We've got hydraulics customers who still deburr small valve parts by hand, and I want to sell them an ultrasonic deburring cell: an enclosure with a six-axis arm we build ourselves, which takes a part, works its edges under water at 20 kHz, and puts it back dry. Figure on 25 cells a year. The everyday part is a sleeve 20 mm outside, 16 mm bore and 40 mm long, with a cross hole that has to face the ultrasound. The biggest part is a 150 mm cube of 1.5 kg. The process people want at least 100 µm of amplitude either way. Some burrs are too thick for ultrasound and have to come off mechanically in the same cell, and both ends of a part need doing. Keep the standard tool flange, ISO 9409-1-31.5-4-M5.

The cell gets a bay 1.7 m wide, 1.6 m deep and 2.2 m high, and a forklift brings it in, so stay under 1.1 t dry. Operators load from the rear aisle while the arm keeps working. The front aisle is narrow: nothing may swing out into it, but setters need an opening of at least 700 x 450 mm there. There's 400 V at 16 A with 4.6 kW for us, 6 bar air, tap water and a drain. The hall reaches 35 °C. Nobody may get at anything that still moves, even after a power cut, and a held part mustn't drop when the air goes.

We have our own machining, welding, assembly and wiring. Round us are foundries, forges, die casters, sheet-metal and plastics shops, moulders, printing bureaus, profile suppliers, painters and platers.

## Design

**What the arm and the cell have to carry**

The heaviest case is the 1.5 kg cube at full stretch. Hung from the fingertips, its centre lies 72 + 17 + 82 + 75 = 246 mm beyond the wrist centre. The everyday case is a light sleeve that must be placed, turned and dipped precisely. The water sets the rest: splash and mist reach everything above the basin, and drips find everything below it.

**One bed for arm and basin**

The arm could stand on the enclosure's frame. Then every acceleration would bend the frame, and the distance from part to horn would change with it. I put arm and basin on one welded steel bed instead: a 25 mm plate on four 80 x 80 x 5 legs, bolted to the 8 mm floor plate. The enclosure carries itself, the deck with the lighter stations, the drawers and the chiller. Two pockets of 160 x 80 tube under the floor take the forks.

The arm's reach is 270 mm of upper arm plus √(302² + 70²) = 310 mm of forearm, 580 mm to the wrist centre. The stations lie round it. The dryer is among the farthest: with a sleeve between its air knives the wrist is about 573 mm from the shoulder, so that corner has no room to grow.

**Horns through the basin walls**

A horn hanging from above would keep its converter away from the water, but the gripper would have to go under to show it a cross hole. Two horns lying level through opposite walls let the tool hang straight down. With the horn axis 75 mm under the overflow level, the sealed gripper dips about 7 mm and the tool flange stays dry. Facing opposite ways, they reach both sides of a part without turning it. The rear horn sits 25 mm further out on a longer collar: on one like the front horn's, only 133 mm would be free ahead of its tip, too little for the 150 mm cube. Now it is 158 mm.

A plain half-wave bar in Ti-6Al-4V is √(113.8 GPa / 4,430 kg/m³) / (2 x 20 kHz) = 127 mm long. The taper that gives the gain stretches it to 194 mm. It narrows from 42 mm to a 4 mm tip and is held only by a flange at its node, between two silicone gaskets squeezed from 2 to 1.6 mm. I estimate a gain of eleven, so the converter's 11 µm become about 120 µm. Each horn is turned, polished and trimmed to frequency.

**Loading while the arm works**

One rear hatch would keep the arm stopped through every load. Two drawers on 550 mm slides let the operator fill one while the arm empties the other. They sit to either side of the sector behind the arm that its ±165° base axis can't reach. Pulled out, a drawer's back wall and a clear guard shut its window. Pushed in, its front does. A sprung bolt holds it at either end, and sensors confirm the position. The arm stops while a drawer is being moved. Each drawer has its own six-nest pallet; with a single one, the arm would have nothing to work from during a load.

The window passes parts 40 mm high on the pallet. Larger ones go in by the doors, with the cell stopped.

**A front door that stays out of the aisle**

A hinged door would sweep 800 mm of aisle. A sash that lifts 516 mm stays within the posts' 2,000 mm height. It weighs about 8.8 kg, and two steel weights of 35² x 450 mm³, 4.3 kg each, run inside the door posts and balance it. The door stays slightly the heavier, so it can't rise by itself.

**Joints and drives**

All six joints use strain wave reducers with cross-roller outputs and braked servo motors. Axes 2, 3 and 5 get a ball bearing on the far side, so each of those joints is held from both sides.

- Shoulder: about 11.5 kg of arm at 0.29 m gives 33 Nm, and the cube 1.5 x 9.81 x 0.826 = 12 Nm. That is 45 Nm against 58 rated and 165 peak.
- Elbow: about 5.7 kg at 0.2 m gives 11 Nm, and the cube 8 Nm. That is 19 Nm against 24.
- Wrist bend and forearm roll: about 4.2 Nm against 5.4 and 5.6.
- Flange: a part held 50 mm off centre needs 0.7 Nm against 3.3.

At 250°/s, 58 Nm would take 253 W from a 200 W motor, so full speed at full torque is for short moves only. The elbow motor sits inside the lower arm and drives by belt; on the joint, its 92 mm of length would widen the elbow. The last reducer's output carries the ISO bolt circle.

The gripper's two jaws press with 100 N each. At a friction of 0.17 they hold 34 N against the cube's 15 N. A pilot-operated valve traps the air when the supply is dumped.

**Thick burrs, second ends, drying**

A compliant 20,000 rpm spindle takes the thick burrs. A turning unit flips a sleeve end over end, a rest post lets the arm grip anew, and a laser sensor finds the cross hole. Two air knives and a ball nozzle dry the part.

**What each piece is made from at 25 a year**

- Arm links: A356, sand cast and milled. Die-casting tools would never pay back, and milling from solid would cut most of each block away. Sand casting asks for 1.5° of draft and machining stock on the seats.
- Frame: anodised profiles, mostly 40 x 40, sawn and drilled in jigs. Their slots hold 8 mm panes and laminate, so most infills need no fasteners of their own.
- Wet sheet-metal parts: stainless 304, laser cut, bent and welded.
- Dry panels and roof: painted DC01.
- Wrist, elbow and tilt covers: PA12, sintered, since they are thin, rounded and few.

Reducers, motors, gripper, spindle, converters, generators, chiller, slides, locks and switchgear are bought.

**Water, heat, cables**

The basin holds 540 x 250 x 297 mm, 40 litres, to its overflow. A drip tray under the bed and a leak sensor catch what escapes. A lip on the arm's base stands 8 mm up inside the turning skirt, against splash.

Losses under the deck are estimated at 300 W. A filter fan moving 135 m³/h carries about 44 W/K, so the air warms by 7 K.

The arm's harness rolls round axis 1 and then runs through hollow journals. In the 16 mm bore of the forearm tube it fills less than 40% of the section. The gripper's hoses leave the forearm and run outside in coils.

**Building and servicing it**

Base first, then tray, bed and basin, then the frame with its infills sliding in as it closes. Deck, stations and feed box follow. The arm is built aside from its base outward and lowered in. Drawers, cabinet, sash, panes and roof come last. The arm controller comes out behind the rear panel, lifted 40 mm over the bottom rail: with its drip cover it is 460 mm high, and the opening is 473.

**Check against the brief**

- Bay: met with everything shut, against 1,700 x 1,600 x 2,200 mm. About 1,515 mm wide over screw heads and end caps, 1,400 mm deep from handle to drawer knobs, 2,000 mm high. The switch cabinet's door opens to the left and needs about 740 mm there, which the bay doesn't leave, so electrical service needs free floor beside it. Can that floor be kept free, or must the cabinet face the rear aisle? It would have to be narrower there: it has 750 mm, and 583 are clear between post and mullion.
- Mass: met at about 930 kg dry, against 1,100; the first cell gets weighed. The forks go in from the side, where the bay leaves under 200 mm, so the forklift needs free floor there too. If it can't have it, the pockets must be turned to run front to rear.
- Supply, 16 A and 4.6 kW: met. The 230 V loads add up to 14.1 A, or 3.2 kVA, with one generator on at a time; the 24 V supply adds about 0.3. Tap water enters at 10 l/min, and the overflow takes 16 to the drain. How much 6 bar air the knives draw has to be worked out.
- Front opening: met, 784 x 513 mm clear at the door beside its lock, against 700 x 450, and nothing swings into the aisle. The splash guard, 130 mm further in, stands 60 mm above the deck and leaves 453 mm of height; at 95 mm it would leave only 418. Whether so low a guard holds the splash is to be tested.
- Tool flange: met in bolt circle, bore, pin hole and its outside of 40 mm. Thick burrs and the sleeve's second end: to be tested.
- 1.5 kg payload: met on every axis at standstill. Full acceleration, and the grip on a cube held out level, are to be tested. Level, the cube twists the fingertips with 1.5 x 9.81 x 0.075 = 1.1 Nm, more than friction on 7 mm tips can hold, so its own fingers must take that.
- 150 mm cube: missed in part. It can stand square ahead of the rear horn, where 158 mm is free, but measures 212 mm across its corners and must be lifted clear to be turned. The front horn leaves 133 mm, so there it must be led past at an angle. It doesn't fit between the air knives, which are 120 mm apart, and it needs its own fingers. How those fingers grip it within the jaws' short stroke, and where an air knife can stand that the cube can be led past, has to be worked out. So has its second end: the turning unit's claws take only the sleeve, and regripping a cube on the rest post isn't shown.
- Loading while running: met in part. Parts up to 40 mm high are loaded while the arm works, but it stops whenever a drawer is moved. Missed for larger parts. Are short stops for drawer moves, and longer ones for larger parts, acceptable?
- 100 µm: to be tested, as is the horn's fatigue life.
- 35 °C hall: about 42 °C under the deck, to be tested. What the controller and generators permit, and how chiller and cabinet cope, must be settled before release.
- Access: missed in part. The deck is open round the arm, so the lower panels guard it too, and latches without switches would let anyone in. Captive M8 screws that only a hex key undoes hold them instead; each stays in an escutcheon bonded to its panel. That settles the front and side ones. The rear one, where the chip bin is emptied, also needs hinges, a switch and a lock like the rear door's. These must leave the arm controller its way out, and their cable needs a new way out of the cabinet, whose rear entry is full with 25; both have to be worked out. Neither this nor the cube's fingers, air knife and means of regripping are in the model that follows, and it can't be released without them. At the doors and drawers all four locks are sprung shut, and the safety relay releases them only once drives are off, air is dumped and the spindle stands; each can also be released by hand or key. Stopping times are to be tested.
- Grip without air, and dryness: to be tested.
- Castings: many inside corners are still sharp, and the foundry will have to round them.

design.py (build123d, millimetres) builds the pieces and their assembly, and ends with product, the parts list, where each made piece names the folder of its shop programs. Its other words: bodies: what moves as one, the first standing still; joins: how the copies of a body hold; joints: a tree, each at 0 in the pose drawn; stops: copies that meet at the end of a range; couples: gears, screws, belts and cables; cables: drawn only; order: each copy with the way it comes from, and how far; show: about six seconds of the product at work; yearly: how many are made in a year; spec: the ratings, loads, sizes and flows of such a product; drives: what moves each axis; tools: tool points with their payload; tolerances: datums, sizes and fits that matter, by piece. Part 1 of 6:

FILE: design.py
"""Ultrasonic deburring cell: a profile enclosure with a lifting door round a six-axis arm, a basin and two horns.

Sizes come first, then the pieces, then the build. The build places every copy, and each screw that it
places enters its clearance and tapped holes in HOLES, from where the pieces and their programs take them.
"""
import math
from collections import defaultdict, namedtuple
from contextlib import contextmanager
from functools import cache

from build123d import *


X, Y, Z = Vector(1, 0, 0), Vector(0, 1, 0), Vector(0, 0, 1)
CUT, KEEP = Mode.SUBTRACT, Mode.INTERSECT

# ---- Enclosure: x from the left corner, y back from the front face, z from the floor
WIDTH, DEPTH = 1500, 1200
BASE_Z, FLOOR_Z, WAIST_Z, ROOF_Z, POST_Z = 97, 135, 860, 1680, 1920
BAR, HALF = 40, 20  # profile 40 x 40, slot 8
SLOT, LIP, SLOT_DEPTH, CORE, BAR_R = 8.4, 4.5, 12, 6.8, 3
SEAT = SLOT_DEPTH  # a connector screw's head lies flush with the slot's floor
KICK_Z, WAIST_LOW, ROOF_LOW = FLOOR_Z + BAR, WAIST_Z - BAR, ROOF_Z - BAR
FAR_X, FAR_Y, SIDE = WIDTH - HALF, DEPTH - HALF, DEPTH - 2 * BAR
PANE, PANE_PLAY, EDGE_PAD = 8, 1.4, (80, 7, 2)  # infill thickness; its room to grow at the sides and the top, where a foam pad is squeezed by 30%
FRONT_PANE, GUSSET, GUSSET_W, BRACKET = 5, 80, 28, 40
STRIP_L, STRIP_T, STRIP_FIN, CAP_T = 600, 3, 10, 3  # the end caps' thickness last
MULLION_X, LEFT_MULLION_Y = 643, 355
REAR_RAIL_Z = {"feed": 800, "waist": WAIST_Z - HALF, "upper": 980}
STRUT_X = 870  # a strut between the drawers carries the rear door's sill
PARTITION_X, PARTITION_Y = 430, (380, 1140)
PANEL_T, PANEL_GAP, PANEL_LIP, LATCH_IN, LATCH_Z = 2, 2, 18, 20, (288, 693)
PANEL_H = WAIST_LOW - KICK_Z
REAR_PANEL_H, REAR_LATCH_Z = 473, (288, 560)  # the arm controller passes this opening under the feed box
FILLER_T, FILLER_LAP = 2, 5  # two strips close the left side between the frame and the cabinet, and lap over its edge
VENT, VENT_OPENING, VENT_T, VENT_SCREWS, VENT_SEAT = 255, 224, 16, 240, 8  # the louvred frames of the lower room's fan and outlet filter, their cut-outs, and their screws' square and seats
INTAKE_Z, INTAKE_DEPTH, EXHAUST_AT, EXHAUST_DEPTH = 450, 107, (1250, 490), 16  # the air enters by the left infill, crosses the room, and leaves by the rear panel
ROOF_T, RIB_X, RIB_Y = 3, 720, (90, 1152)

# ---- Welded base and machine bed
BASE_TUBE, POCKET, BED_TUBE, RISER_TUBE = (80, 30, 3), (160, 80, 4), (80, 80, 5), (120, 120, 8)
FLOOR_T, CROSS_X, POCKET_Y, FOOT_Y, FOOT_PAD = 8, (40, 700, 1180, 1460), (470, 750), (230, 970), 20
FOOT_STEM = BASE_Z + 12  # the stem reaches into the base tube, so a foot sets 12 mm either way
BED, BED_Z, BED_T, SOLE, LEG_Y = (620, 1280, 170, 740), 530, 25, (150, 560, 12), (230, 680)
TRAY, TRAY_T, TRAY_H, TRAY_WASTE = (458, 1257, 168, 784), 2, 30, (880, 610)  # the drip tray that the bed stands in holds 13 litres, and drains between the fork pockets
SOLE_Z = FLOOR_Z + TRAY_T
LEG = BED_Z - BED_T - SOLE_Z - SOLE[2]
ARM_PLATE, ARM_PLATE_T = 220, 20

# ---- Lifting door; a door post's own x runs outward from the opening
DOOR_X, POST_W, POST_D, HEAD_H, SIDE_SLOT = (468, 1280), 80, 120, 80, 2
OPENING = DOOR_X[1] - DOOR_X[0]
POST_PORTS, GUIDE = ((44, 20), (62, 97)), 14  # screw ports and the width of the guide
SASH_Z, RUNNER_T, RUNNER_PLAY, TONGUE = (886, 1378), 8, 0.5, (13.4, 28)
SASH_RAIL = OPENING - 2 * (RUNNER_T + RUNNER_PLAY)
LIFT = POST_Z - SASH_Z[1] - (SASH_Z[0] - WAIST_Z)
UPPER_Y, UPPER_Z, STILE = 62, 1415, 14
UPPER_H = ROOF_LOW - UPPER_Z - HALF
CORD_X, PULLEY_Y, PULLEY_Z, PULLEY_D, PULLEY_ROOM = 24, 65, 36, 64, (8, 40, 30, 100, 73)
WEIGHT, WEIGHT_TOP, ROPE = (35, 450), 1880, 3  # two of 4.35 kg against a sash of 8.8
ROPE_GROOVE = ROPE + 0.5  # a new rope is up to 8% over its size
HANDLE, HANDLE_D, HANDLE_RISE = 200, 18, 55
REAR_DOOR = (667, 1456, 1004, 1636)
APRON = (790, 1410, 1006, 1054)  # the red strip outside the rear door's bottom rail
HINGE_T, HINGE_Z, INTERLOCK_Z = 6, (1120, 1500), 1195
INTERLOCK_D, INTERLOCK_PITCH = 28, 44  # its two heads lie over the mullion and the door's stile
LOCK_PLATE, LOCK_PLATE_SCREWS, STRIKE, STRIKE_SCREWS = (88, 80, 8), 62, (38, 60, 10), 40  # outside the mullion and the stile: the plate under the rear door's lock, the strike under its bolt, and their screws' pitch
LOCK_BOLT, LOCK_STROKE = (28, 20), 12  # the bolt lies so far up and out on the door switch
BOLT_D, BOLT_CONE, LOCK_POCKET = 8, 2, 14  # its pocket in the sash's top rail leaves 3 mm all round, and its cone finds 2 mm more
PANEL_AT, OPERATOR_PANEL = (490, 1040), (240, 150, 50)  # on the rear wall
FRONT_STOP = (460, 1010)  # y and z of the stop button in the right pane

# ---- Deck and what stands on it
DECK_T = 3
DECK_Z = WAIST_Z + DECK_T
DECK_X, DECK_Y = (470, 1458), (42, 1158)
BEAD_W = 6  # the silicone bead from the deck's edge onto the front and the right rail
HOOD, HOOD_Y, HOOD_Z = (130, 32, 28, 18), (490, 890), 865  # over the generators: its reach, fall, flange and drip edge
BEARER_X, CROSS_Y, ARM_HATCH = (600, 1100, 1420), 500, (622, 1055, 520, 800)
BASIN, BASIN_FLOOR, BASIN_T, BASIN_RIM = (680, 1220, 200, 450), 548, 3, 28  # 42 litres to the rim
HORNS, HORN_Z = ((1080, 1), (880, -1)), 770  # x, and the wall that it passes: rear or front
DRAIN_Z, INLET_Z = 565, 835
WASTE_AT, WASTE_SEAT, STANDPIPE, OVERFLOW_Z = (1180, 410), 20, (40, 1.5), 845  # the standpipe takes 16 l/min before the rim is reached; pulled out, it lets the sludge go
COLLAR_D, COLLAR_L, COLLAR_BORE, COLLAR_PCD, NODE_D, NODE_T, GASKET_T, CLAMP_T = 80, 16, 44, 68, 54, 4, 2, 6
COLLAR_MORE = 25  # the rear horn's collar is so much longer, which frees 158 mm ahead of its tip for the largest part
GASKET_GAP = 0.8 * GASKET_T  # the clamp ring squeezes both gaskets by a fifth
HORN_BACK, HORN_L, HORN_TIP, HORN_ROOT, HORN_D = 62, 128, 4, 22, 42
FLARE_D, FLARE_L, GUARD_FLARE = 40, 22, (41, 12)  # the horn's root flares into its flange, and the guard's bore with it
CONVERTER_L, CONVERTER_SOCKET = 110, (85, 42)  # its socket: along the axis and out from it
PROBE_SEAL = (12.7, 19, 1.5)  # bore, diameter and thickness; the probe's nut squeezes it by a fifth
GUARD_X, GUARD_Y, GUARD_SCREW_Z, GUARD_PITCH = (585, 1278), 130, 880, 158
DRYER_X, DRYER_Y, SHIELD = 1410, 315, (46, 120, 145)  # the upright's back, its middle, and its flanges, width and height
SHIELD_FOOT, KNIFE_L, BALL_D, BALL_AT = (30, 40, 40), 120, 30, (1393, 1023)  # the foot reaches so far to each side of the upright's back, behind it and up
DRYER_WASTE = (DRYER_X - SHIELD[0], DRYER_Y)  # in the deck between the air knives
CHUTE, CHUTE_DEPTH = (1150, 1340, 720, 930), 90
CHUTE_WASTE, BIN_AT, BIN = (1286, 880), (1310, 1092), (160, 110, 220)
SPINDLE_AT, SPINDLE_TILT, SPINDLE_SCREWS, SPINDLE_CABLE = (1440, 825), 20, ((-28, 12), (28, 12)), (0, -14)
TURNER_AT, TURNER_W, TURNER_H = (1160, 616), 100, 112
REST_AT, REST_FOOT, REST_POST = (1212, CROSS_Y), (60, 40, 48), (30, 30, 68)  # a part is set down on this post to be gripped anew
SENSOR_AT, SENSOR_FOOT, SENSOR_POST, SENSOR_Z = (486, 200), (50, 40, 40), (20, 40, 72), 955
DRAWER_X, DRAWER_Y, DRAWER_W, DRAWER_OUT, SLIDE_H = (740, 1000), 770, 130, 550, 14  # to either side of the first axis' blind sector
DRAWER_WALL_Z, DRAWER_RAIL, GUARD_PANE_T = 926, (16, 25, 520), 5  # the top of a drawer's back wall; the rails along its sides
RAIL_START, RAIL_NOSE = 10, 100  # the outer rail runs so much further into the cell
WINDOW_W, WINDOW_Z, PALLET_Y = DRAWER_W - 8, 958, 16  # the feed window passes parts of 40 mm on their pallet; larger ones go in by the doors
DRAWER_BOLT, DRAWER_LOCK_STROKE = (51, 8), 16  # the bolt stands so far from the drawer's middle and from the feed box's wall
SENSOR_NOSE, SENSOR_GAP = 18, 1  # each sensor's face looks at a flag on the drawer, and sees it to 2 mm
FLAG, FLAG_X, FLOOR_FLAG, FLOOR_FLAG_AT = (125, 20, 5), 80, (20, 11, 3), (54, 85)  # on the drawer's back wall and under its floor
PALLET, PALLET_R = (84, 130, 60), 14
NESTS, NEST_DEPTH, NEST_LEAD_IN = [(x, y) for y in (24, 64, 104) for x in (-20, 20)], 25, 1.5
SLEEVE = (20, 16, 40)  # diameter, bore and length of the customer's valve sleeve, which fingers, claws and nests are made for
FEED_BOX, FEED_DEPTH = (663, 1460, 650, 1000), 125  # projects at the rear
CHILLER = (310, 710, 400, 740, 272)
LIGHT_AT, LAMP_AT, LAMP_L = (1410, 150), (910, 340), 300
CABINET = (42, 405, 400, 1150, 1475)
BACK_ENTRY, TOP_ENTRY, ENTRY_T, ENTRY_RIM = (165, 425, 42, 134), (250, 330, 60, 200), 6, 14  # the cabinet's two cable openings, and the plates that seal them

# ---- Arm; each link's own x runs forward and z up when all axes stand at zero
ARM_AT = (900, 620, 690)
SHOULDER_Z, UPPER_ARM, ELBOW_OFFSET, FOREARM, FLANGE = 290, 270, 70, 302, 72
POSE = (68, 57, -48, 0, 88, -90)
LIMITS = ((-165, 165), (-110, 110), (-110, 70), (-160, 160), (-120, 120), (-400, 400))
DRAFT = 1.5
FOOT, FOOT_T, FOOT_BOLTS, SHELL_R, SHELL_H, BOX_X, BOX_W, BOX_LID = 180, 13, 150, 82, 164, -122, 128, 4
PEDESTAL_Z, PLATE_R, PLATE_Z = 136, 97, (166, 196)
LIP_R, LIP_Z, BASE_DRAINS = 80, 174, ((-70, 0), (70, 0))  # the base's lip stands 8 mm up inside the swing plate's skirt; two holes drain its floor
PLATE_RECESS = (26, 6, 2, 176)  # in the swing plate's rim: length, width, depth and height
BARREL_R, BARREL_W, BARREL_SEAT, LUG_X, LUG_T = 61, 51, 40, 70, 6  # widths are half widths from here on
# The swing housing's neck, from its flared foot up into the barrel: height, back, front, width, and how full the section is
NECK = ((-8, -82, 82, 43, 4), (3, -82, 82, 43, 4), (10, -79, 78, 43, 4), (15, -72, 70, 42, 4), (22, -66, 56, 41, 4.5), (32, -63, 46, 41, 5), (50, -61, 41, 41, 5), (76, -55, 41, 41, 5))
DOWEL_SLOT = 2  # the housing's second dowel lies in a slot, so much longer than wide
CHEEK_R, CHEEK_IN, CHEEK_WEB, CHEEK_OUT, COVER_OUT, COVER_LEAN, DOME = (68, 47), 53, 60, 80, 105, 12, 88
BRIDGE_Z, BRIDGE_R = 140, 33
BRIDGE_SCREWS = ((-32, BRIDGE_Z), (32, BRIDGE_Z), (-14, 87), (14, 87))
BRIDGE_DOWELS = ((0, 87), (0, 167))
COVER_SCREWS = ((-49, 50), (49, 50), (-36, 215), (36, 215))
HOUSING_W, HOUSING_X, HOUSING_Z, BELLY_R, NOSE_R, NOSE_X, NOSE_SEAT = 47, (-81, 118), (22, 128), 46, 44, 163, 141
HOOD_R, CHIN_R, BELLY_EDGE = 32, 20, 7  # the rounds of the housing's upper edges, of those under the nose, and of the belly's
KEEL_W, KEEL_Z = 28, 14
SEAM_AT, SEAM_ANGLE, SEAM_SCREWS = (-81, 41), 23.5, (43, 93, 143)
WRIST_R, FOREARM_X, FOREARM_H, FORK_IN, FORK_OUT, FORK_X, SIDE_OUT = 42, -137, 46, 29, 36, -66, 56
WRIST_MOTOR_X, SIDE_SCREWS = -93, ((-120, -35), (-120, 35), (-45, -33), (-45, 33))
PORT_Z, FOREARM_ROOF = 44, 39  # seats of the air and signal ports on the forearm, and the wall's inside
TILT_R, TILT_X, TILT_TAIL, TILT_END = 28, (-34, 50), 22, -62
HEAD = ((TILT_END, 21, 24), (-34, 51, 32), (4, 46, 30), (22, 29, 0))  # half of the wrist's hood from the side: x, z and the corner's radius
SKIN, CAST_SKIN = 2.5, 3.5
DISC_D, DISC_T, TOOL_PCD = 52, (9, 8), 31.5  # the tool flange is ISO 9409-1-31.5-4-M5
GRIPPER, JAW_T, JAW_X = (62, 24, 32), 5, 16
STROKE, RESERVE = 3, 1  # a jaw spreads so far until its finger meets the bore, and has so much travel left
PISTON, GRIPPER_FIXINGS, GRIPPER_PORTS = 16, (18, 7.5), ((-10, 6), (10, 6))
FINGER_T, FINGER_W, FINGER_TIP, FINGER_REACH = 4, 20, 7, 66
SOCKETS = {"Motor socket": (-14, 59, 66, 30), "Signal socket": (-22, 89, 32, 18)}  # x, y, width and height on the base cover
AIR_UNIONS, AIR_ELBOWS = ((40, 52), (40, 74)), ((-82, -14), (-82, 14))  # the elbows stand on the forearm
BOARD, BOARD_HOLES, BOARD_Z = (84, 54), (74, 44), 126
RESOLVER_PLUGS, LINE_PLUG, BATTERY_PLUG = [(x, y) for x in (-18, 0, 18) for y in (-21, -13)], (19, 21), (-26, 21)  # on the board

# End stops, two to eleven degrees past the ranges; the fifth axis ends where the tool disc meets the fork
STOP_BLOCK, STOP_X, STOP_PAD, STOP_Z = (25, 23), -98, 3, 185  # first axis: the block on the connector box, its front, its pads, and the screw head that meets them
BUFFER, BUFFER_SEAT = (15, 20), (23, 97)  # second axis: a rubber buffer on each flank of the bridge meets a lug of the swing housing
ELBOW_STOP_R, ELBOW_STOP_PAST, ROLL_STOP_R = 39, 3, 31.5  # third and fourth axis: screw heads and a pin meet on these radii
MARK = (2, 1)  # a pair of drilled dots at each joint line up at zero, and tell the resolver's turn

# Strain wave units with a cross-roller output bearing. Sizes 25 and 17 have the catalogue's outside diameter and bolt circles;
# their lengths, and the three small units, are estimates
Reducer = namedtuple("Reducer", "d flange body height out pcd screw count spigot spigot_l out_pcd out_screw out_count shaft bore")
GEAR_25 = Reducer(107, 12, 86, 40, 64, 96, 5, 8, 78, 10, 42, 8, 8, 11, 0)
GEAR_17 = Reducer(79, 10, 62, 34, 46, 71, 4, 6, 50, 6, 27, 5, 6, 8, 0)
GEAR_14H = Reducer(70, 8, 54, 26, 42, 62, 3, 6, 54, 8, 28, 3, 4, 24, 18.1)
GEAR_14 = Reducer(62, 6, 46, 20, 34, 54, 3, 4, 36, 2, 17, 3, 6, 6, 0)
GEAR_11 = Reducer(56, 8, 56, 22, 40, 48, 3, 4, 38, 8, TOOL_PCD, 5, 4, 5, 0)
INPUT_BEARINGS = {GEAR_17: (8, 16, 5), GEAR_14: (6, 10, 3)}  # the belt-driven units carry their input shaft in two of these
# AC servo motors with holding brake and resolver
Motor = namedtuple("Motor", "square flange d stator brake resolver pcd screw shaft shaft_l bore pilot pilot_l")
MOTOR_200 = Motor(60, 6, 58, 44, 18, 10, 70, 4, 11, 24, 0, 50, 3)
MOTOR_100 = Motor(40, 6, 38, 56, 24, 12, 46, 3, 8, 26, 0, 0, 0)
MOTOR_50H = Motor(44, 5, 42, 46, 22, 12, 48, 2.5, 24, 18, 20, 38, 2)
MOTOR_50 = Motor(40, 5, 38, 40, 18, 10, 46, 3, 6, 11.5, 0, 0, 0)
MOTOR_30 = Motor(28, 4, 27, 46, 20, 12, 33, 2.5, 5, 16, 0, 22, 2)
# Timing pulleys (outside diameter, width, bore) and ball bearings (bore, outside, width)
PULLEY_3, PULLEY_5, BELT_T = (37, 13, 8), (23, 8, 6), 1.5
BEARING_2, BEARING_3, BEARING_5 = (80, 100, 10), (50, 65, 7), (25, 37, 7)
PRESS, JOURNAL_PLAY = 0.02, 0.02  # the outer rings are pressed into their N7 seats; the journals slide into the inner rings, with removable retaining compound
LEAD_IN = 0.5  # chamfer of the seats, pilots and journals
SET_SCREWS = {3: (4, 12), 5: (3, 8)}  # in the pulleys of these axes, on the shafts' flats

# ISO metric screws
PITCH = {2.5: 0.45, 3: 0.5, 4: 0.7, 5: 0.8, 6: 1, 8: 1.25, 10: 1.5, 12: 1.75, 16: 2, 22: 1}
TAP_DRILL = {2.5: 2.05, 3: 2.5, 4: 3.3, 5: 4.2, 6: 5, 8: 6.8, 10: 8.5, 12: 10.2, 16: 14}
CLEAR = {2.5: 2.9, 3: 3.4, 4: 4.5, 5: 5.5, 6: 6.6, 8: 9, 10: 11, 12: 13.5}
CAP_HEAD = {2.5: 4.5, 3: 5.5, 4: 7, 5: 8.5, 6: 10, 8: 13, 10: 16, 12: 18}
BUTTON_HEAD = {3: 5.7, 4: 7.6, 5: 9.5, 6: 10.5, 8: 14}
COUNTERBORE = {2.5: 5, 3: 6.5, 4: 8, 5: 10, 6: 11, 8: 14, 10: 18, 12: 20}
CLINCH = {4: (5.4, 7.9, 2), 5: (6.4, 8.7, 2), 6: (8.7, 11, 4)}  # self-clinching nuts, the hardened kind in stainless sheet: shank, body and height
KEY = {2.5: 2, 3: 2.5, 4: 3, 5: 4, 6: 5, 8: 6, 10: 8, 12: 10}

# A hole enters at "at" against "way". Kinds: drill (through), pin (blind), sink (flat floor), cone (countersink), ream, ream blind, tap, tap through
Hole = namedtuple("Hole", "kind at way d depth")
HOLES = defaultdict(list)


# ================================================================ Features

def frame(point, way=Z, x=None):
    """A place whose z points along way."""
    return Location(Plane(origin=point, z_dir=way) if x is None else Plane(origin=point, x_dir=x, z_dir=way))


def side(y):
    """The sketch plane across a link at y; its x and y are the link's x and z."""
    return Plane.XZ.offset(-y)


def circle_of(pcd, count, start=0):
    return [(pcd / 2 * math.cos(a), pcd / 2 * math.sin(a)) for a in (math.radians(start + 360 * k / count) for k in range(count))]


def corners(w, h):
    return [(a * w / 2, b * h / 2) for a in (-1, 1) for b in (-1, 1)]


def outline(*points):
    """A face within the corners (x, y) or (x, y, radius)."""
    if sum(a[0] * b[1] - b[0] * a[1] for a, b in zip(points, points[1:] + points[:1])) < 0:
        points = points[::-1]
    with BuildSketch(mode=Mode.PRIVATE) as sketch:
        Polygon(*[p[:2] for p in points], align=None)
        for x, y, r in (p for p in points if len(p) > 2 and p[2]):
            fillet(sketch.vertices().sort_by_distance((x, y, 0))[0], r)
    return sketch.sketch


def rectangle(x0, x1, y0, y1, r=0):
    return outline((x0, y0, r), (x1, y0, r), (x1, y1, r), (x0, y1, r))


def disc(d, x=0, y=0):
    return Sketch([Face(Wire.make_circle(d / 2, Plane((x, y, 0))))])


def slab(sketch, z0, z1, mode=Mode.ADD):
    extrude(Plane.XY.offset(z0) * sketch, z1 - z0, dir=Z, mode=mode)


def across(sketch, y0, y1, draft=0, mode=Mode.ADD):
    """A side outline extruded from y0 to y1; it narrows by the draft on its way."""
    faces = (side(y0) * sketch).faces()
    return extrude([f if f.normal_at().Y * (y1 - y0) > 0 else -f for f in faces], abs(y1 - y0), taper=draft, mode=mode)


def both_ways(sketch, half):
    """A side outline drafted to both sides of the parting at y = 0."""
    for y in (-half, half):
        across(sketch, 0, y, DRAFT)


def drafted(sketch, half):
    with BuildPart(mode=Mode.PRIVATE) as part:
        both_ways(sketch, half)
    return part.part


def block(x0, x1, y0, y1, z0, z1, r=0, mode=Mode.ADD):
    slab(rectangle(x0, x1, y0, y1, r), z0, z1, mode)


def rod(start, way, d, length, mode=Mode.ADD):
    extrude(frame(start, way) * disc(d), length, dir=way, mode=mode)


def turned(points, place=Location(), mode=Mode.ADD):
    """A contour of (radius, z) corners revolved about the z of place."""
    revolve(place * (Plane.XZ * outline(*points)), Axis(place), mode=mode)


def ring(bore, d, z0, z1, edge=0):
    inner, outer = bore / 2, d / 2
    if edge:
        turned([(inner + edge, z0), (outer - edge, z0), (outer, z0 + edge), (outer, z1 - edge), (outer - edge, z1), (inner + edge, z1), (inner, z1 - edge), (inner, z0 + edge)])
    else:
        turned([(inner, z0), (outer, z0), (outer, z1), (inner, z1)])


def rim(part, axis, at):
    """The outer edges of the flat faces that lie square to axis, at that coordinate."""
    return [e for f in part.faces().filter_by(axis) if abs(f.center().dot(axis.direction) - at) < 1e-4 for e in f.outer_wire().edges()]


def lead_in(place, d, size):
    """The chamfer at the mouth of a bore."""
    turned([(0, 0), (d / 2 + size, 0), (d / 2, -size), (0, -size)], place, CUT)


def drilled_depth(hole):
    """How deep a blind tapped hole is drilled at full size."""
    return hole.depth + 2 * PITCH[hole.d]


def drill(piece):
    """Cuts the holes that the build has entered for this piece."""
    cutters = []
    for hole in HOLES[piece]:
        r, deep = hole.d / 2, -hole.depth
        if hole.kind == "tap":
            core, end = TAP_DRILL[hole.d] / 2, -drilled_depth(hole)
            contour = [(0, 0.5), (r, 0.5), (r, deep), (core, deep), (core, end), (0, end - 0.6 * core)]
        elif hole.kind in ("pin", "ream blind"):
            contour = [(0, 0.5), (r, 0.5), (r, deep), (0, deep - 0.6 * r)]
        elif hole.kind == "cone":
            contour = [(0, 0), (r, 0), (0, -r)]
        else:
            past = 0 if hole.kind == "sink" else 0.5
            contour = [(0, 0.5), (r, 0.5), (r, deep - past), (0, deep - past)]
        cutters.append(frame(hole.at, Vector(hole.way)) * Solid.revolve(Face(Wire.make_polygon([(x, 0, z) for x, z in contour])), 360, Axis.Z))
    if cutters:
        add(cutters, mode=CUT)


# A folded sheet: its underside follows path in x and z, the metal lies to the left, and the bends run along y
Fold = namedtuple("Fold", "t path")


def bend_radius(t):
    return t if t < 3 else math.ceil(2.5 * t) / 2


def folded(fold, y0, y1):
    """The sheet from y0 to y1."""
    t, r, points = fold.t, bend_radius(fold.t), [Vector(*p) for p in fold.path]
    ways = [(b - a).normalized() for a, b in zip(points, points[1:])]
    under, over = [], []
    for point, before, after in zip(points, ways[:1] + ways, ways + ways[-1:]):
        turn = before.cross(after).Z
        top = point + Z.cross(before + after) * (t / (1 + before.dot(after)))
        radii = (0, 0) if abs(turn) < 1e-6 else (r + t, r) if turn > 0 else (r, r + t)
        under.append((point.X, point.Y, radii[0]))
        over.append((top.X, top.Y, radii[1]))
    across(outline(*under, *over[::-1]), y0, y1)


def hat(t, width, height, foot):
    """A hat section that stands on z = 0; width and height are outside."""
    x = width / 2 - t
    return Fold(t, [(-x - t - foot, 0), (-x, 0), (-x, height - t), (x, height - t), (x, 0), (x + t + foot, 0)])


# ================================================================ Extruded profiles

def slot_section():
    """A slot 8 that opens upward at the origin."""
    half = [(SLOT / 2, 1), (SLOT / 2, -LIP), (10, -LIP), (10, -7), (4.5, -SLOT_DEPTH)]
    return outline(*half, *[(-x, y) for x, y in half[::-1]])


@cache
def section(kind):
    """Open has four slots; flush is closed toward -y, corner toward -y and -x; wide is 80 x 40 and closed toward -y."""
    cores = (-HALF, HALF) if kind == "wide" else (0,)
    slots = {"open": (0, 90, 180, 270), "flush": (0, 90, 270), "corner": (0, 270), "wide": (0, 90, 270)}[kind]
    with BuildSketch(mode=Mode.PRIVATE) as sketch:
        RectangleRounded(BAR * len(cores), BAR, BAR_R)
        for x in cores:
            add(disc(CORE, x), mode=CUT)
            for angle in (0, 90, 180, 270):
                place = Pos(x, 0) * Rot(0, 0, angle) * Pos(0, HALF)
                if angle in slots and abs(place.position.X) + abs(place.position.Y) > 1:
                    add(place * slot_section(), mode=CUT)
                elif angle not in slots:
                    add(place * outline((-10, -3), (10, -3), (10, -7), (4.5, -SLOT_DEPTH), (-4.5, -SLOT_DEPTH), (-10, -7)), mode=CUT)
        if kind == "wide":
            add(outline((-7, -17), (7, -17), (7, -10), (12, -4.5), (12, 4.5), (7, 10), (7, 17), (-7, 17), (-7, 10), (-12, 4.5), (-12, -4.5), (-7, -10)), mode=CUT)
    return sketch.sketch


@cache
def post_section(hand):
    """The door post: a guide with a recess for the rope, a well for the counterweight, two screw ports and an outer slot. Its inside is."""
    with BuildSketch(mode=Mode.PRIVATE) as sketch:
        add(rectangle(0, POST_W, 0, POST_D, BAR_R))
        for room in ((4, 42, 3.5, 9.5), (4, 14.5, 30.5, 46), (18, 31, 41.5, 46), (35, 64, 30, 46), (46, 64, 4, 26), (6, 76, 50, 74), (4, 44, 78, 116), (48, 76, 78, 95), (48, 76, 99, 116), (68, 76, 34, 46)):
            add(rectangle(*room), mode=CUT)
        add(rectangle(-1, 31, HALF - GUIDE / 2, HALF + GUIDE / 2) + rectangle(18, 31, HALF, 38), mode=CUT)
        add(Pos(POST_W, HALF) * Rot(0, 0, 270) * slot_section(), mode=CUT)
        for x, y in POST_PORTS:
            add(disc(14, x, y))
            add(disc(CORE, x, y), mode=CUT)
    return sketch.sketch if hand > 0 else mirror(sketch.sketch, Plane.YZ, mode=Mode.PRIVATE)


def stile_section():
    return outline((0, -HALF), (STILE, -HALF), (STILE, -SLOT / 2), (STILE - SLOT_DEPTH, -SLOT / 2), (STILE - SLOT_DEPTH, SLOT / 2), (STILE, SLOT / 2), (STILE, HALF), (0, HALF)) - [rectangle(3, STILE - 3, y, y + 9) for y in (-17, 8)]


def strip_section():
    """Its back lies on a post, in front of the slot's middle at y = 0; its two fins take the pane's edge."""
    y0, y1 = GUSSET_W / 2 - 0.2, GUSSET_W / 2 + FRONT_PANE + 0.2
    return outline((0, -8), (STRIP_T, -8), (STRIP_T, y0 - 2.5), (STRIP_FIN, y0 - 2.5), (STRIP_FIN, y0), (STRIP_T, y0), (STRIP_T, y1), (STRIP_FIN, y1), (STRIP_FIN, y1 + 2.5), (0, y1 + 2.5))


# Section and length of every cut profile
PROFILES = {
    "Front bottom rail": ("flush", WIDTH),
    "Front waist rail": ("flush", WIDTH),
    "Lower post": ("corner", PANEL_H),
    "Lower mullion": ("wide", PANEL_H),
    "Upper post": ("corner", ROOF_LOW - WAIST_Z),
    "Left roof rail": ("open", DOOR_X[0] - POST_W),
    "Right roof rail": ("open", WIDTH - DOOR_X[1] - POST_W),
    "Door tie": ("open", OPENING),
    "Transom": ("flush", OPENING),
    "Sash rail": ("open", SASH_RAIL),
    "Rear bottom rail": ("flush", WIDTH),
    "Rear roof rail": ("open", WIDTH),
    "Rear left post": ("flush", ROOF_LOW - KICK_Z),
    "Rear right post": ("flush", ROOF_LOW - KICK_Z),
    "Rear mullion": ("open", ROOF_LOW - KICK_Z),
    "Rear waist rail": ("open", MULLION_X - HALF - BAR),
    "Rear upper rail": ("open", MULLION_X - HALF - BAR),
    "Rear long rail": ("open", WIDTH - BAR - MULLION_X - HALF),
    "Sill strut": ("open", REAR_RAIL_Z["upper"] - REAR_RAIL_Z["feed"] - BAR),
    "Side rail": ("flush", SIDE),
    "Right bottom rail": ("flush", SIDE),
    "Left bottom rail": ("flush", SIDE),
    "Left top rail": ("flush", SIDE),
    "Left mullion": ("flush", ROOF_LOW - KICK_Z),
    "Left waist rail": ("flush", LEFT_MULLION_Y - HALF - BAR),
    "Partition post": ("open", ROOF_LOW - FLOOR_Z),
    "Partition rail": ("open", PARTITION_Y[1] - PARTITION_Y[0] - BAR),
    "Roof bearer": ("open", DEPTH - BAR - PARTITION_Y[0] + HALF),
    "Left bearer": ("open", SIDE),
    "Middle bearer": ("open", DEPTH - CROSS_Y - HALF),
    "Right bearer": ("open", DEPTH - BAR),
    "Cross bearer": ("open", BEARER_X[2] - BEARER_X[0] - BAR),
    "Rear door stile": ("open", REAR_DOOR[3] - REAR_DOOR[2]),
    "Rear door rail": ("open", REAR_DOOR[1] - REAR_DOOR[0] - 2 * BAR),
}


def profile(piece):
    kind, length = PROFILES[piece]
    with BuildPart() as part:
        slab(section(kind), 0, length)
        drill(piece)
    return part.part


def make_front_bottom_rail():
    return profile("Front bottom rail")


def make_front_waist_rail():
    return profile("Front waist rail")


def make_lower_post():
    return profile("Lower post")


def make_lower_mullion():
    return profile("Lower mullion")


def make_upper_post():
    return profile("Upper post")


def make_left_roof_rail():
    return profile("Left roof rail")


def make_right_roof_rail():
    return profile("Right roof rail")


def make_door_tie():
    return profile("Door tie")


def make_transom():
    return profile("Transom")


def make_sash_rail():
    return profile("Sash rail")


def make_rear_bottom_rail():
    return profile("Rear bottom rail")


def make_rear_roof_rail():
    return profile("Rear roof rail")


def make_rear_left_post():
    return profile("Rear left post")


def make_rear_right_post():
    return profile("Rear right post")


def make_rear_mullion():
    return profile("Rear mullion")


def make_rear_waist_rail():
    return profile("Rear waist rail")


def make_rear_upper_rail():
    return profile("Rear upper rail")


def make_rear_long_rail():
    return profile("Rear long rail")


def make_side_rail():
    return profile("Side rail")


def make_right_bottom_rail():
    return profile("Right bottom rail")


def make_left_bottom_rail():
    return profile("Left bottom rail")


def make_left_top_rail():
    return profile("Left top rail")


def make_left_mullion():
    return profile("Left mullion")


def make_left_waist_rail():
    return profile("Left waist rail")


def make_partition_post():
    return profile("Partition post")


def make_partition_rail():
    return profile("Partition rail")


def make_roof_bearer():
    return profile("Roof bearer")


def make_left_bearer():
    return profile("Left bearer")


def make_middle_bearer():
    return profile("Middle bearer")


def make_right_bearer():
    return profile("Right bearer")


def make_cross_bearer():
    return profile("Cross bearer")


def make_rear_door_stile():
    return profile("Rear door stile")


def make_sill_strut():
    return profile("Sill strut")


def make_rear_door_rail():
    return profile("Rear door rail")


def door_post(piece, hand):
    with BuildPart() as part:
        slab(post_section(hand), 0, POST_Z - WAIST_Z)
        drill(piece)
    return part.part


def make_left_door_post():
    return door_post("Left door post", -1)


def make_right_door_post():
    return door_post("Right door post", 1)


def make_upper_stile():
    with BuildPart() as part:
        slab(stile_section(), 0, UPPER_H)
    return part.part


def make_glazing_strip():
    with BuildPart() as part:
        slab(strip_section(), 0, STRIP_L)
        drill("Glazing strip")
    return part.part


# ================================================================ Base and bed

# Section and length of every steel tube
TUBES = {
    "Front base tube": (BASE_TUBE, WIDTH),
    "Rear base tube": (BASE_TUBE, WIDTH),
    "Left base tube": (BASE_TUBE, DEPTH - 2 * BASE_TUBE[0]),
    "Right base tube": (BASE_TUBE, DEPTH - 2 * BASE_TUBE[0]),
    "Cross base tube": (BASE_TUBE, DEPTH - 2 * BASE_TUBE[0]),
    "Fork pocket": (POCKET, WIDTH),
    "Bed leg": (BED_TUBE, LEG),
    "Bed brace": (BED_TUBE, CROSS_X[2] - CROSS_X[1] - BED_TUBE[0]),
    "Arm riser": (RISER_TUBE, ARM_AT[2] - ARM_PLATE_T - BED_Z),
}


def tube(piece):
    (w, h, wall), length = TUBES[piece]
    with BuildPart() as part:
        with BuildSketch():
            RectangleRounded(w, h, 1.5 * wall)
            RectangleRounded(w - 2 * wall, h - 2 * wall, 0.5 * wall, mode=CUT)
        extrude(amount=length)
        drill(piece)
    return part.part


def make_front_base_tube():
    return tube("Front base tube")


def make_rear_base_tube():
    return tube("Rear base tube")


def make_left_base_tube():
    return tube("Left base tube")


def make_right_base_tube():
    return tube("Right base tube")


def make_cross_base_tube():
    return tube("Cross base tube")


def make_fork_pocket():
    return tube("Fork pocket")


def make_bed_leg():
    return tube("Bed leg")


def make_bed_brace():
    return tube("Bed brace")


def make_arm_riser():
    return tube("Arm riser")


def plate(piece, sketch, t):
    with BuildPart() as part:
        slab(sketch, 0, t)
        drill(piece)
    return part.part


def make_floor_plate():
    return plate("Floor plate", rectangle(0, WIDTH, 0, DEPTH, 3), FLOOR_T)


def make_foot_pad():
    return plate("Foot pad", rectangle(-30, 30, -40, 40, 8), FOOT_PAD)


def make_bed_sole():
    w, length, t = SOLE
    return plate("Bed sole", rectangle(-w / 2, w / 2, -length / 2, length / 2, 10), t)


def make_bed_plate():
    x0, x1, y0, y1 = BED
    return plate("Bed plate", rectangle(0, x1 - x0, 0, y1 - y0, 15) - [disc(60, x - x0, y - y0) for x, y in (ARM_AT[:2], WASTE_AT)], BED_T)


def make_arm_plate():
    return plate("Arm plate", rectangle(-ARM_PLATE / 2, ARM_PLATE / 2, -ARM_PLATE / 2, ARM_PLATE / 2, 15) - disc(90), ARM_PLATE_T)


# ================================================================ Panes, panels and roof

# Clear width and height of each opening that takes an infill in its slots
INFILLS = {
    "Sash pane": (SASH_RAIL - 2 * SLOT_DEPTH, SASH_Z[1] - SASH_Z[0] - BAR),
    "Upper pane": (OPENING - 2 * STILE, UPPER_H),
    "Right pane": (SIDE, ROOF_LOW - WAIST_Z),
    "Left pane": (LEFT_MULLION_Y - HALF - BAR, ROOF_LOW - WAIST_Z),
    "Rear door pane": (REAR_DOOR[1] - REAR_DOOR[0] - 2 * BAR, REAR_DOOR[3] - REAR_DOOR[2] - 2 * BAR),
    "Left infill": (LEFT_MULLION_Y - HALF - BAR, PANEL_H),
    "Rear left infill": (MULLION_X - HALF - BAR, PANEL_H),
    "Rear strip infill": (MULLION_X - HALF - BAR, REAR_RAIL_Z["upper"] - HALF - WAIST_Z),
    "Rear upper infill": (MULLION_X - HALF - BAR, ROOF_LOW - REAR_RAIL_Z["upper"] - HALF),
    "Partition wall": (PARTITION_Y[1] - PARTITION_Y[0] - BAR, ROOF_LOW - BAR - WAIST_Z),
}


def infill_outline(piece):
    """It stands on the floor of the lower slot; its corners are notched to clear the lips of the rails that run through."""
    w, h = (size / 2 for size in INFILLS[piece])
    x, notch_x, notch_y, points = w + SLOT_DEPTH - PANE_PLAY, w - 2.5, h - 2.5, []
    for a, b in ((1, 1), (-1, 1), (-1, -1), (1, -1)):
        y = h + SLOT_DEPTH - PANE_PLAY * (b > 0)
        quarter = [(x, y, 3)] if piece == "Sash pane" else [(x, notch_y), (notch_x, notch_y, 3.5), (notch_x, y)]
        points += [(a * p[0], b * p[1], *p[2:]) for p in quarter[::a * b]]
    return outline(*points)


def infill(piece):
    with BuildPart() as part:
        slab(infill_outline(piece), 0, PANE)
        drill(piece)
    return part.part


def make_sash_pane():
    return infill("Sash pane")


def make_upper_pane():
    return infill("Upper pane")


def make_right_pane():
    return infill("Right pane")


def make_left_pane():
    return infill("Left pane")


def make_rear_door_pane():
    return infill("Rear door pane")


def vent_opening(x, y):
    return Pos(x, y) * rectangle(-VENT_OPENING / 2, VENT_OPENING / 2, -VENT_OPENING / 2, VENT_OPENING / 2, 4)


def make_left_infill():
    with BuildPart() as part:
        add(infill("Left infill"))
        slab(vent_opening(0, INTAKE_Z - KICK_Z - PANEL_H / 2), 0, PANE, CUT)
    return part.part


def make_rear_left_infill():
    return infill("Rear left infill")


def make_rear_strip_infill():
    return infill("Rear strip infill")


def make_rear_upper_infill():
    return infill("Rear upper infill")


def make_partition_wall():
    return infill("Partition wall")


def front_pane(piece, width):
    return plate(piece, rectangle(STRIP_T + 1, width - STRIP_T - 1, DECK_T + 1, ROOF_LOW - WAIST_Z - 1, 3), FRONT_PANE)


def make_bay_pane():
    return front_pane("Bay pane", DOOR_X[0] - POST_W - BAR)


def make_corner_pane():
    return front_pane("Corner pane", WIDTH - BAR - DOOR_X[1] - POST_W)


PANEL_FOLD, REAR_PANEL_FOLD = (Fold(PANEL_T, [(PANEL_GAP, PANEL_LIP), (PANEL_GAP, 0), (h - PANEL_GAP, 0), (h - PANEL_GAP, PANEL_LIP)]) for h in (PANEL_H, REAR_PANEL_H))
PANEL_W = {"Bay panel": DOOR_X[0] - POST_W - BAR, "Front panel": WIDTH - BAR - DOOR_X[0], "Side panel": SIDE, "Rear panel": WIDTH - BAR - MULLION_X - HALF}


def red_panel(piece, fold=PANEL_FOLD):
    """Its top and bottom edges are folded in, and cut back at the ends to clear the frame's brackets."""
    w = PANEL_W[piece]
    with BuildPart() as part:
        folded(fold, PANEL_GAP, w - PANEL_GAP)
        for y in (0, w - BRACKET - 5):
            for x in (0, fold.path[-1][0] - 2 * PANEL_T):
                block(x, x + PANEL_GAP + 2 * PANEL_T, y, y + BRACKET + 5, -1, PANEL_LIP + 1, mode=CUT)
        drill(piece)
    return part.part


def make_bay_panel():
    return red_panel("Bay panel")


def make_front_panel():
    return red_panel("Front panel")


def make_side_panel():
    return red_panel("Side panel")


def make_rear_panel():
    with BuildPart() as part:
        add(red_panel("Rear panel", REAR_PANEL_FOLD))
        slab(vent_opening(EXHAUST_AT[1] - KICK_Z, WIDTH - BAR - EXHAUST_AT[0]), 0, PANEL_T, CUT)
    return part.part

FILLER_Y, FILLER_Z = LEFT_MULLION_Y - HALF + BAR_R, FLOOR_Z + CABINET[4] - FILLER_LAP  # where the strips begin, and where they meet


def make_upright_filler():
    return plate("Upright filler", rectangle(FILLER_Y, CABINET[2] + FILLER_LAP - 2, KICK_Z - 10, FILLER_Z, 2), FILLER_T)


def make_top_filler():
    """It is notched for the bracket in the roof's corner."""
    end, top, notch = DEPTH - BAR - 1, ROOF_Z - BAR_R, (DEPTH - BAR - BRACKET - 2, ROOF_LOW + 4)
    return plate("Top filler", outline((FILLER_Y, FILLER_Z, 2), (end, FILLER_Z, 2), (end, notch[1], 2), (*notch, 2), (notch[0], top, 2), (FILLER_Y, top, 2)), FILLER_T)


def make_rear_door_apron():
    x0, x1, z0, z1 = APRON
    return plate("Rear door apron", rectangle(0, x1 - x0, 0, z1 - z0, 3), PANEL_T)


def make_lock_plate():
    w, h, t = LOCK_PLATE
    return plate("Lock plate", rectangle(-w, 0, -h / 2, h / 2, 4), t)


def make_lock_strike():
    w, h, t = STRIKE
    return plate("Lock strike", rectangle(-w / 2, w / 2, -h / 2, h / 2, 4), t)


def make_roof():
    left, right, back = DOOR_X[0] - POST_W - 1, DOOR_X[1] + POST_W + 1, POST_D + 1
    edge = outline((2, 2, 3), (left, 2), (left, back), (DOOR_X[0] + 1, back), (DOOR_X[0] + 1, BAR + 4), (DOOR_X[1] - 1, BAR + 4), (DOOR_X[1] - 1, back),
                   (right, back), (right, 2), (WIDTH - 2, 2, 3), (WIDTH - 2, DEPTH - 2, 3), (2, DEPTH - 2, 3))
    return plate("Roof", edge, ROOF_T)


RIB_FOLD = hat(2, 40, 25, 16)


def make_roof_rib():
    return sheet_piece("Roof rib", RIB_FOLD, 0, RIB_Y[1] - RIB_Y[0])


FEED_FOLD = hat(PANEL_T, FEED_BOX[1] - FEED_BOX[0], FEED_DEPTH, BAR - 2)


def make_feed_box():
    """The windows' sills carry the outer ends of the slides; the box is pushed up against both tracks before its screws are tightened."""
    with BuildPart() as part:
        folded(FEED_FOLD, FEED_BOX[2] - FEED_BOX[3], 0)
        for x in DRAWER_X:
            middle = (FEED_BOX[0] + FEED_BOX[1]) / 2 - x
            block(middle - WINDOW_W / 2, middle + WINDOW_W / 2, DECK_Z - FEED_BOX[3], WINDOW_Z - FEED_BOX[3], FEED_DEPTH - 5, FEED_DEPTH + 1, 3, CUT)
            block(middle - DRAWER_W / 2 - 2, middle + DRAWER_W / 2 + 2, DECK_Z - FEED_BOX[3], 884 - FEED_BOX[3], FEED_DEPTH - 5, FEED_DEPTH + 1, 3, CUT)
        drill("Feed box")
    return part.part


def make_feed_box_lid():
    x, y = (FEED_BOX[1] - FEED_BOX[0]) / 2 - PANEL_T, FEED_DEPTH - PANEL_T
    return plate("Feed box lid", outline((-x, 4), (x, 4), (x, y, PANEL_T), (-x, y, PANEL_T)), PANEL_T)


# ================================================================ Lifting door

def pulley_head(piece, hand):
    """The block on top of a door post, with the pulley's pocket, two slots in its face and three in its inner side."""
    x0, x1, y0, y1, deep = PULLEY_ROOM
    with BuildPart() as part:
        block(0, hand * POST_W, 0, POST_D, 0, HEAD_H, BAR_R)
        block(hand * x0, hand * x1, y0, y1, 0, deep, 7.5, CUT)
        for x in (HALF, POST_W - HALF):
            block(hand * x - SLOT / 2, hand * x + SLOT / 2, -1, LIP, 0, HEAD_H, mode=CUT)
        for y in range(HALF, POST_D, BAR):
            block(-hand, hand * SIDE_SLOT, y - SLOT / 2, y + SLOT / 2, 0, HEAD_H, mode=CUT)
        drill(piece)
    return part.part


def make_left_pulley_head():
    return pulley_head("Left pulley head", -1)


def make_right_pulley_head():
    return pulley_head("Right pulley head", 1)


ROPE_PULLEY = [(4.05, -15.7), (10, -15.7), (10, -6), (33.5, -6), (33.5, 6), (10, 6), (10, 15.7), (4.05, 15.7)]


def make_rope_pulley():
    with BuildPart() as part:
        turned(ROPE_PULLEY)
        turned([((PULLEY_D - ROPE) / 2, -ROPE_GROOVE / 2), (35, -ROPE_GROOVE / 2), (35, ROPE_GROOVE / 2), ((PULLEY_D - ROPE) / 2, ROPE_GROOVE / 2)], mode=CUT)
    return part.part


def make_counterweight():
    a, length = WEIGHT
    with BuildPart() as part:
        block(-a / 2, a / 2, -a / 2, a / 2, -length, 0)
        drill("Counterweight")
    return part.part


RUNNER_L = SASH_Z[1] - SASH_Z[0] + 2 * (SASH_Z[0] - WAIST_Z)
TONGUE_L = RUNNER_L - 110


def make_sash_runner():
    """It joins the rails' ends; its tongue runs in the post's slit and takes the rope."""
    with BuildPart() as part:
        block(-RUNNER_L / 2, RUNNER_L / 2, -18, 18, 0, RUNNER_T)
        block(-TONGUE_L / 2, TONGUE_L / 2, -TONGUE[0] / 2, TONGUE[0] / 2, RUNNER_T, RUNNER_T + TONGUE[1])
        drill("Sash runner")
    return part.part


# ================================================================ Deck, basin and stations

def deck_outline():
    (x0, x1), (y0, y1) = DECK_X, DECK_Y
    post0, post1, back = DOOR_X[1] - 2, DOOR_X[1] + POST_W + 2, POST_D + 2
    return outline((x0, y0, 3), (post0, y0), (post0, back, 2), (post1, back, 2), (post1, y0), (x1, y0, 3), (x1, y1, 3), (BEARER_X[0] - HALF, y1, 3),
                   (BEARER_X[0] - HALF, ARM_HATCH[3], 3), (ARM_HATCH[1], ARM_HATCH[3], 6), (ARM_HATCH[1], ARM_HATCH[2], 6), (x0, ARM_HATCH[2], 3))


def make_deck_seal():
    """It runs along the front rail, round the right door post and the corner post, and back along the right rail."""
    front, right, runner, (post0, post1) = DECK_Y[0] - BEAD_W, DECK_X[1] + BEAD_W, RUNNER_T + 2, (DOOR_X[1], DOOR_X[1] + POST_W)
    start, inside = DOOR_X[0] + runner, (DECK_X[1] - BEAD_W, POST_D + BEAD_W)
    band = outline((start, front), (post0 - runner, front), (post0 - runner, BAR - 1), (post0, BAR - 1), (post0, POST_D), (post1, POST_D), (post1, front), (WIDTH - BAR, front), (WIDTH - BAR, BAR),
                   (right, BAR), (right, DECK_Y[1] - BEAD_W), (inside[0], DECK_Y[1] - BEAD_W), inside, (start, inside[1]))
    return plate("Deck seal", band - deck_outline(), DECK_T)


def make_deck():
    with BuildPart() as part:
        slab(deck_outline(), 0, DECK_T)
        for x0, x1, y0, y1 in (BASIN, CHUTE):
            block(x0, x1, y0, y1, 0, DECK_T, 4, CUT)
        block(BEARER_X[0] + 25, DRAWER_X[0] - 45, ARM_HATCH[3] + 30, DECK_Y[1] - 30, 0, DECK_T, 6, CUT)
        drill("Deck")
    return part.part


BASIN_W, BASIN_H = BASIN[3] - BASIN[2], WAIST_Z - BASIN_FLOOR
TROUGH_FOLD = Fold(BASIN_T, [(-BASIN_RIM, BASIN_H - BASIN_T), (-BASIN_T, BASIN_H - BASIN_T), (-BASIN_T, -BASIN_T), (BASIN_W + 3 * BASIN_T, -BASIN_T)])
BASIN_BACK_FOLD = Fold(BASIN_T, [(BASIN_W + BASIN_T, 0), (BASIN_W + BASIN_T, BASIN_H - BASIN_T), (BASIN_W + BASIN_RIM, BASIN_H - BASIN_T)])
BASIN_END_FOLD = Fold(BASIN_T, [(BASIN_RIM, WAIST_Z - BED_Z), (0, WAIST_Z - BED_Z), (0, 0), (45, 0)])


def make_basin_trough():
    """The front wall and the floor."""
    return sheet_piece("Basin trough", TROUGH_FOLD, BASIN[0] - BASIN[1], 0)


def make_basin_back():
    return sheet_piece("Basin back", BASIN_BACK_FOLD, BASIN[0] - BASIN[1], 0)


def make_basin_end():
    """An end wall, with the rim at its top and the basin's foot at its bottom."""
    with BuildPart() as part:
        folded(BASIN_END_FOLD, -BASIN_W / 2 - BASIN_RIM, BASIN_W / 2 + BASIN_RIM)
        drill("Basin end")
    return part.part


GASKET_SEAT = COLLAR_L - NODE_T - 2 * GASKET_GAP - 2
NODE_SEAT = NODE_D / 2 + 0.05  # the collar centres the horn by its flange
GUARD_RIM, GUARD_RIM_Z = COLLAR_BORE / 2 + 1.5, GASKET_SEAT - 2  # the horn guard's rim is caught under the gasket
COLLAR = [(COLLAR_BORE / 2, -BASIN_T), (COLLAR_BORE / 2 + 3, -BASIN_T), (COLLAR_BORE / 2 + 3, 0), (COLLAR_D / 2, 0), (COLLAR_D / 2, COLLAR_L - 0.5), (COLLAR_D / 2 - 0.5, COLLAR_L),
          (NODE_SEAT + 0.5, COLLAR_L), (NODE_SEAT, COLLAR_L - 0.5), (NODE_SEAT, GASKET_SEAT), (GUARD_RIM + 0.1, GASKET_SEAT), (GUARD_RIM + 0.1, GUARD_RIM_Z), (COLLAR_BORE / 2, GUARD_RIM_Z)]
CLAMP_RING = [(COLLAR_BORE / 2, -2), (NODE_SEAT - 0.6, -2), (NODE_SEAT - 0.1, -1.5), (NODE_SEAT - 0.1, 0), (COLLAR_D / 2, 0), (COLLAR_D / 2, CLAMP_T - 0.5), (COLLAR_D / 2 - 0.5, CLAMP_T), (COLLAR_BORE / 2, CLAMP_T)]
HORN_GUARD = [(16, -31), (19, -31), (COLLAR_BORE / 2 - 0.1, -28), (COLLAR_BORE / 2 - 0.1, GUARD_RIM_Z), (GUARD_RIM, GUARD_RIM_Z), (GUARD_RIM, GASKET_SEAT),
              (GUARD_FLARE[0] / 2, GASKET_SEAT), (16, GASKET_SEAT - GUARD_FLARE[1])]
HORN = [(0, -HORN_L), (HORN_TIP / 2, -HORN_L), (HORN_TIP / 2, 15 - HORN_L, 70), (3.5, -92, 200), (8, -45, 200), (HORN_ROOT / 2, -FLARE_L, 30), (FLARE_D / 2, 0, 2), (NODE_D / 2, 0), (NODE_D / 2, NODE_T),
        (HORN_D / 2, NODE_T, 0.8), (HORN_D / 2, NODE_T + HORN_BACK - 0.5), (HORN_D / 2 - 0.5, NODE_T + HORN_BACK), (0, NODE_T + HORN_BACK)]


def turned_piece(piece, contour):
    with BuildPart() as part:
        turned(contour)
        drill(piece)
    return part.part


def make_horn_collar():
    return turned_piece("Horn collar", COLLAR)


def make_long_horn_collar():
    return turned_piece("Long horn collar", [(r, z + COLLAR_MORE * (z > 0)) for r, z in COLLAR])


def make_clamp_ring():
    return turned_piece("Clamp ring", CLAMP_RING)


def make_horn_guard():
    return turned_piece("Horn guard", HORN_GUARD)


def make_horn():
    """A half wave at 20.0 kHz in Ti-6Al-4V, held by the flange at its node; its only joint, to the converter, lies where there is no stress.
    The flare spreads the taper's force over the back, so the flange stays flat, and the blended, polished taper spreads the stress.
    Each horn is trimmed to 20.0 kHz on an impedance analyser: facing its back raises the note, polishing the taper down lowers it."""
    return turned_piece("Horn", HORN)


def make_node_gasket():
    return plate("Node gasket", disc(NODE_D - 1) - disc(COLLAR_BORE), GASKET_T)


def sheet_piece(piece, fold, y0, y1):
    with BuildPart() as part:
        folded(fold, y0, y1)
        drill(piece)
    return part.part


GUARD_FOLD = Fold(2, [(0, 1), (0, 34), (50, 58)])  # setters need 450 mm of height above it
GUARD_ANGLE_FOLD = Fold(3, [(0, 28), (0, 0), (36, 0)])
SHIELD_FOLD = Fold(2, [(-SHIELD[0], 2 - SHIELD[1] / 2), (-2, 2 - SHIELD[1] / 2), (-2, SHIELD[1] / 2 - 2), (-SHIELD[0], SHIELD[1] / 2 - 2)][::-1])
SHIELD_FOOT_FOLD = Fold(3, [(0, SHIELD_FOOT[2]), (0, 0), (SHIELD_FOOT[1], 0)])
CHUTE_FOLD = Fold(2, [(-28, -2), (0, -2), (80, -CHUTE_DEPTH), (CHUTE[1] - CHUTE[0] + 2, -CHUTE_DEPTH), (CHUTE[1] - CHUTE[0] + 2, -2), (CHUTE[1] - CHUTE[0] + 28, -2)])
SPINDLE_LEAN, SPINDLE_UP = Vector(-math.sin(math.radians(SPINDLE_TILT)), 0, math.cos(math.radians(SPINDLE_TILT))), 130
SPINDLE_FOLD = Fold(5, [(-75, 0), (10, 0), (10 + 180 * SPINDLE_LEAN.X, 180 * SPINDLE_LEAN.Z)])
TURNER_FOLD = Fold(3, [(-79, 0), (-52, 0), (-52, TURNER_H - 13), (-22, TURNER_H - 13)])
DRAWER_L = DEPTH + FEED_DEPTH - DRAWER_Y
DRAWER_Z, GUARD_PANE_Z = DECK_Z + SLIDE_H, DRAWER_WALL_Z - FLAG[1]
DRAWER_FOLD = Fold(3, [(0, DRAWER_WALL_Z - DRAWER_Z), (0, 0), (DRAWER_L + 3, 0), (DRAWER_L + 3, WINDOW_Z + 6 - DRAWER_Z)])
DRIP_FOLD = Fold(2, [(-240, 20), (-240, 0), (240, 0), (240, 20)])
CHEEK_FOLD = Fold(2, [(28, 0), (0, 0), (0, -CHUTE_DEPTH - 4)])
HOOD_FOLD = Fold(2, [(0, HOOD[2]), (0, 0), (HOOD[0], -HOOD[1]), (HOOD[0], -HOOD[1] - HOOD[3])])
TRAY_L, TRAY_W = TRAY[1] - TRAY[0], TRAY[3] - TRAY[2]
TRAY_FOLD = Fold(TRAY_T, [(0, TRAY_H), (0, 0), (TRAY_W, 0), (TRAY_W, TRAY_H)])


def make_splash_guard():
    return sheet_piece("Splash guard", GUARD_FOLD, GUARD_X[0] - GUARD_X[1], 0)


def make_guard_angle():
    return sheet_piece("Guard angle", GUARD_ANGLE_FOLD, GUARD_X[0] - GUARD_X[1], 0)


def make_dryer_shield():
    """A short channel that stands on end, open toward the basin; it catches what the air knives blow off."""
    return sheet_piece("Dryer shield", SHIELD_FOLD, 0, SHIELD[2])


def make_shield_foot():
    """Where its upright leg stands out beside the shield, it is cut to a gusset."""
    half, _, h = SHIELD_FOOT
    with BuildPart() as part:
        folded(SHIELD_FOOT_FOLD, -half, half)
        extrude(Plane.YZ.offset(-1) * outline((-2, h), (-half, 12), (-half, h)), 5, dir=X, mode=CUT)
        drill("Shield foot")
    return part.part


def make_chip_chute():
    return sheet_piece("Chip chute", CHUTE_FOLD, 0, CHUTE[3] - CHUTE[2])


def make_chute_cheek():
    half = (CHUTE[1] - CHUTE[0]) / 2 + 5
    return sheet_piece("Chute cheek", CHEEK_FOLD, -half, half)


SPINDLE_AIM = SPINDLE_LEAN.cross(Y)
SPINDLE_BACK = frame(X * 10 + SPINDLE_LEAN * SPINDLE_UP + SPINDLE_AIM * SPINDLE_FOLD.t, SPINDLE_AIM, -Y)  # the spindle's place on its bracket


def spindle_outline():
    return outline((-44, -18, 8), (-22, -45, 8), (22, -45, 8), (44, -18, 8), (44, 14, 8), (20, 46, 12), (-20, 46, 12), (-44, 14, 8))


def make_spindle_bracket():
    """Its head has the outline of the spindle's back."""
    with BuildPart() as part:
        folded(SPINDLE_FOLD, -45, 45)
        extrude(SPINDLE_BACK * (spindle_outline() + rectangle(-35, 35, -2 * SPINDLE_UP, 0)), 100, both=True, mode=KEEP)
        drill("Spindle bracket")
    return part.part


def make_turner_leg():
    return sheet_piece("Turner leg", TURNER_FOLD, -TURNER_W / 2, TURNER_W / 2)


def bar(piece, sizes):
    """A length of flat bar that stands on z = 0."""
    w, d, h = sizes
    with BuildPart() as part:
        block(-w / 2, w / 2, -d / 2, d / 2, 0, h)
        drill(piece)
    return part.part


def make_rest_foot():
    return bar("Rest foot", REST_FOOT)


def make_rest_post():
    return bar("Rest post", REST_POST)
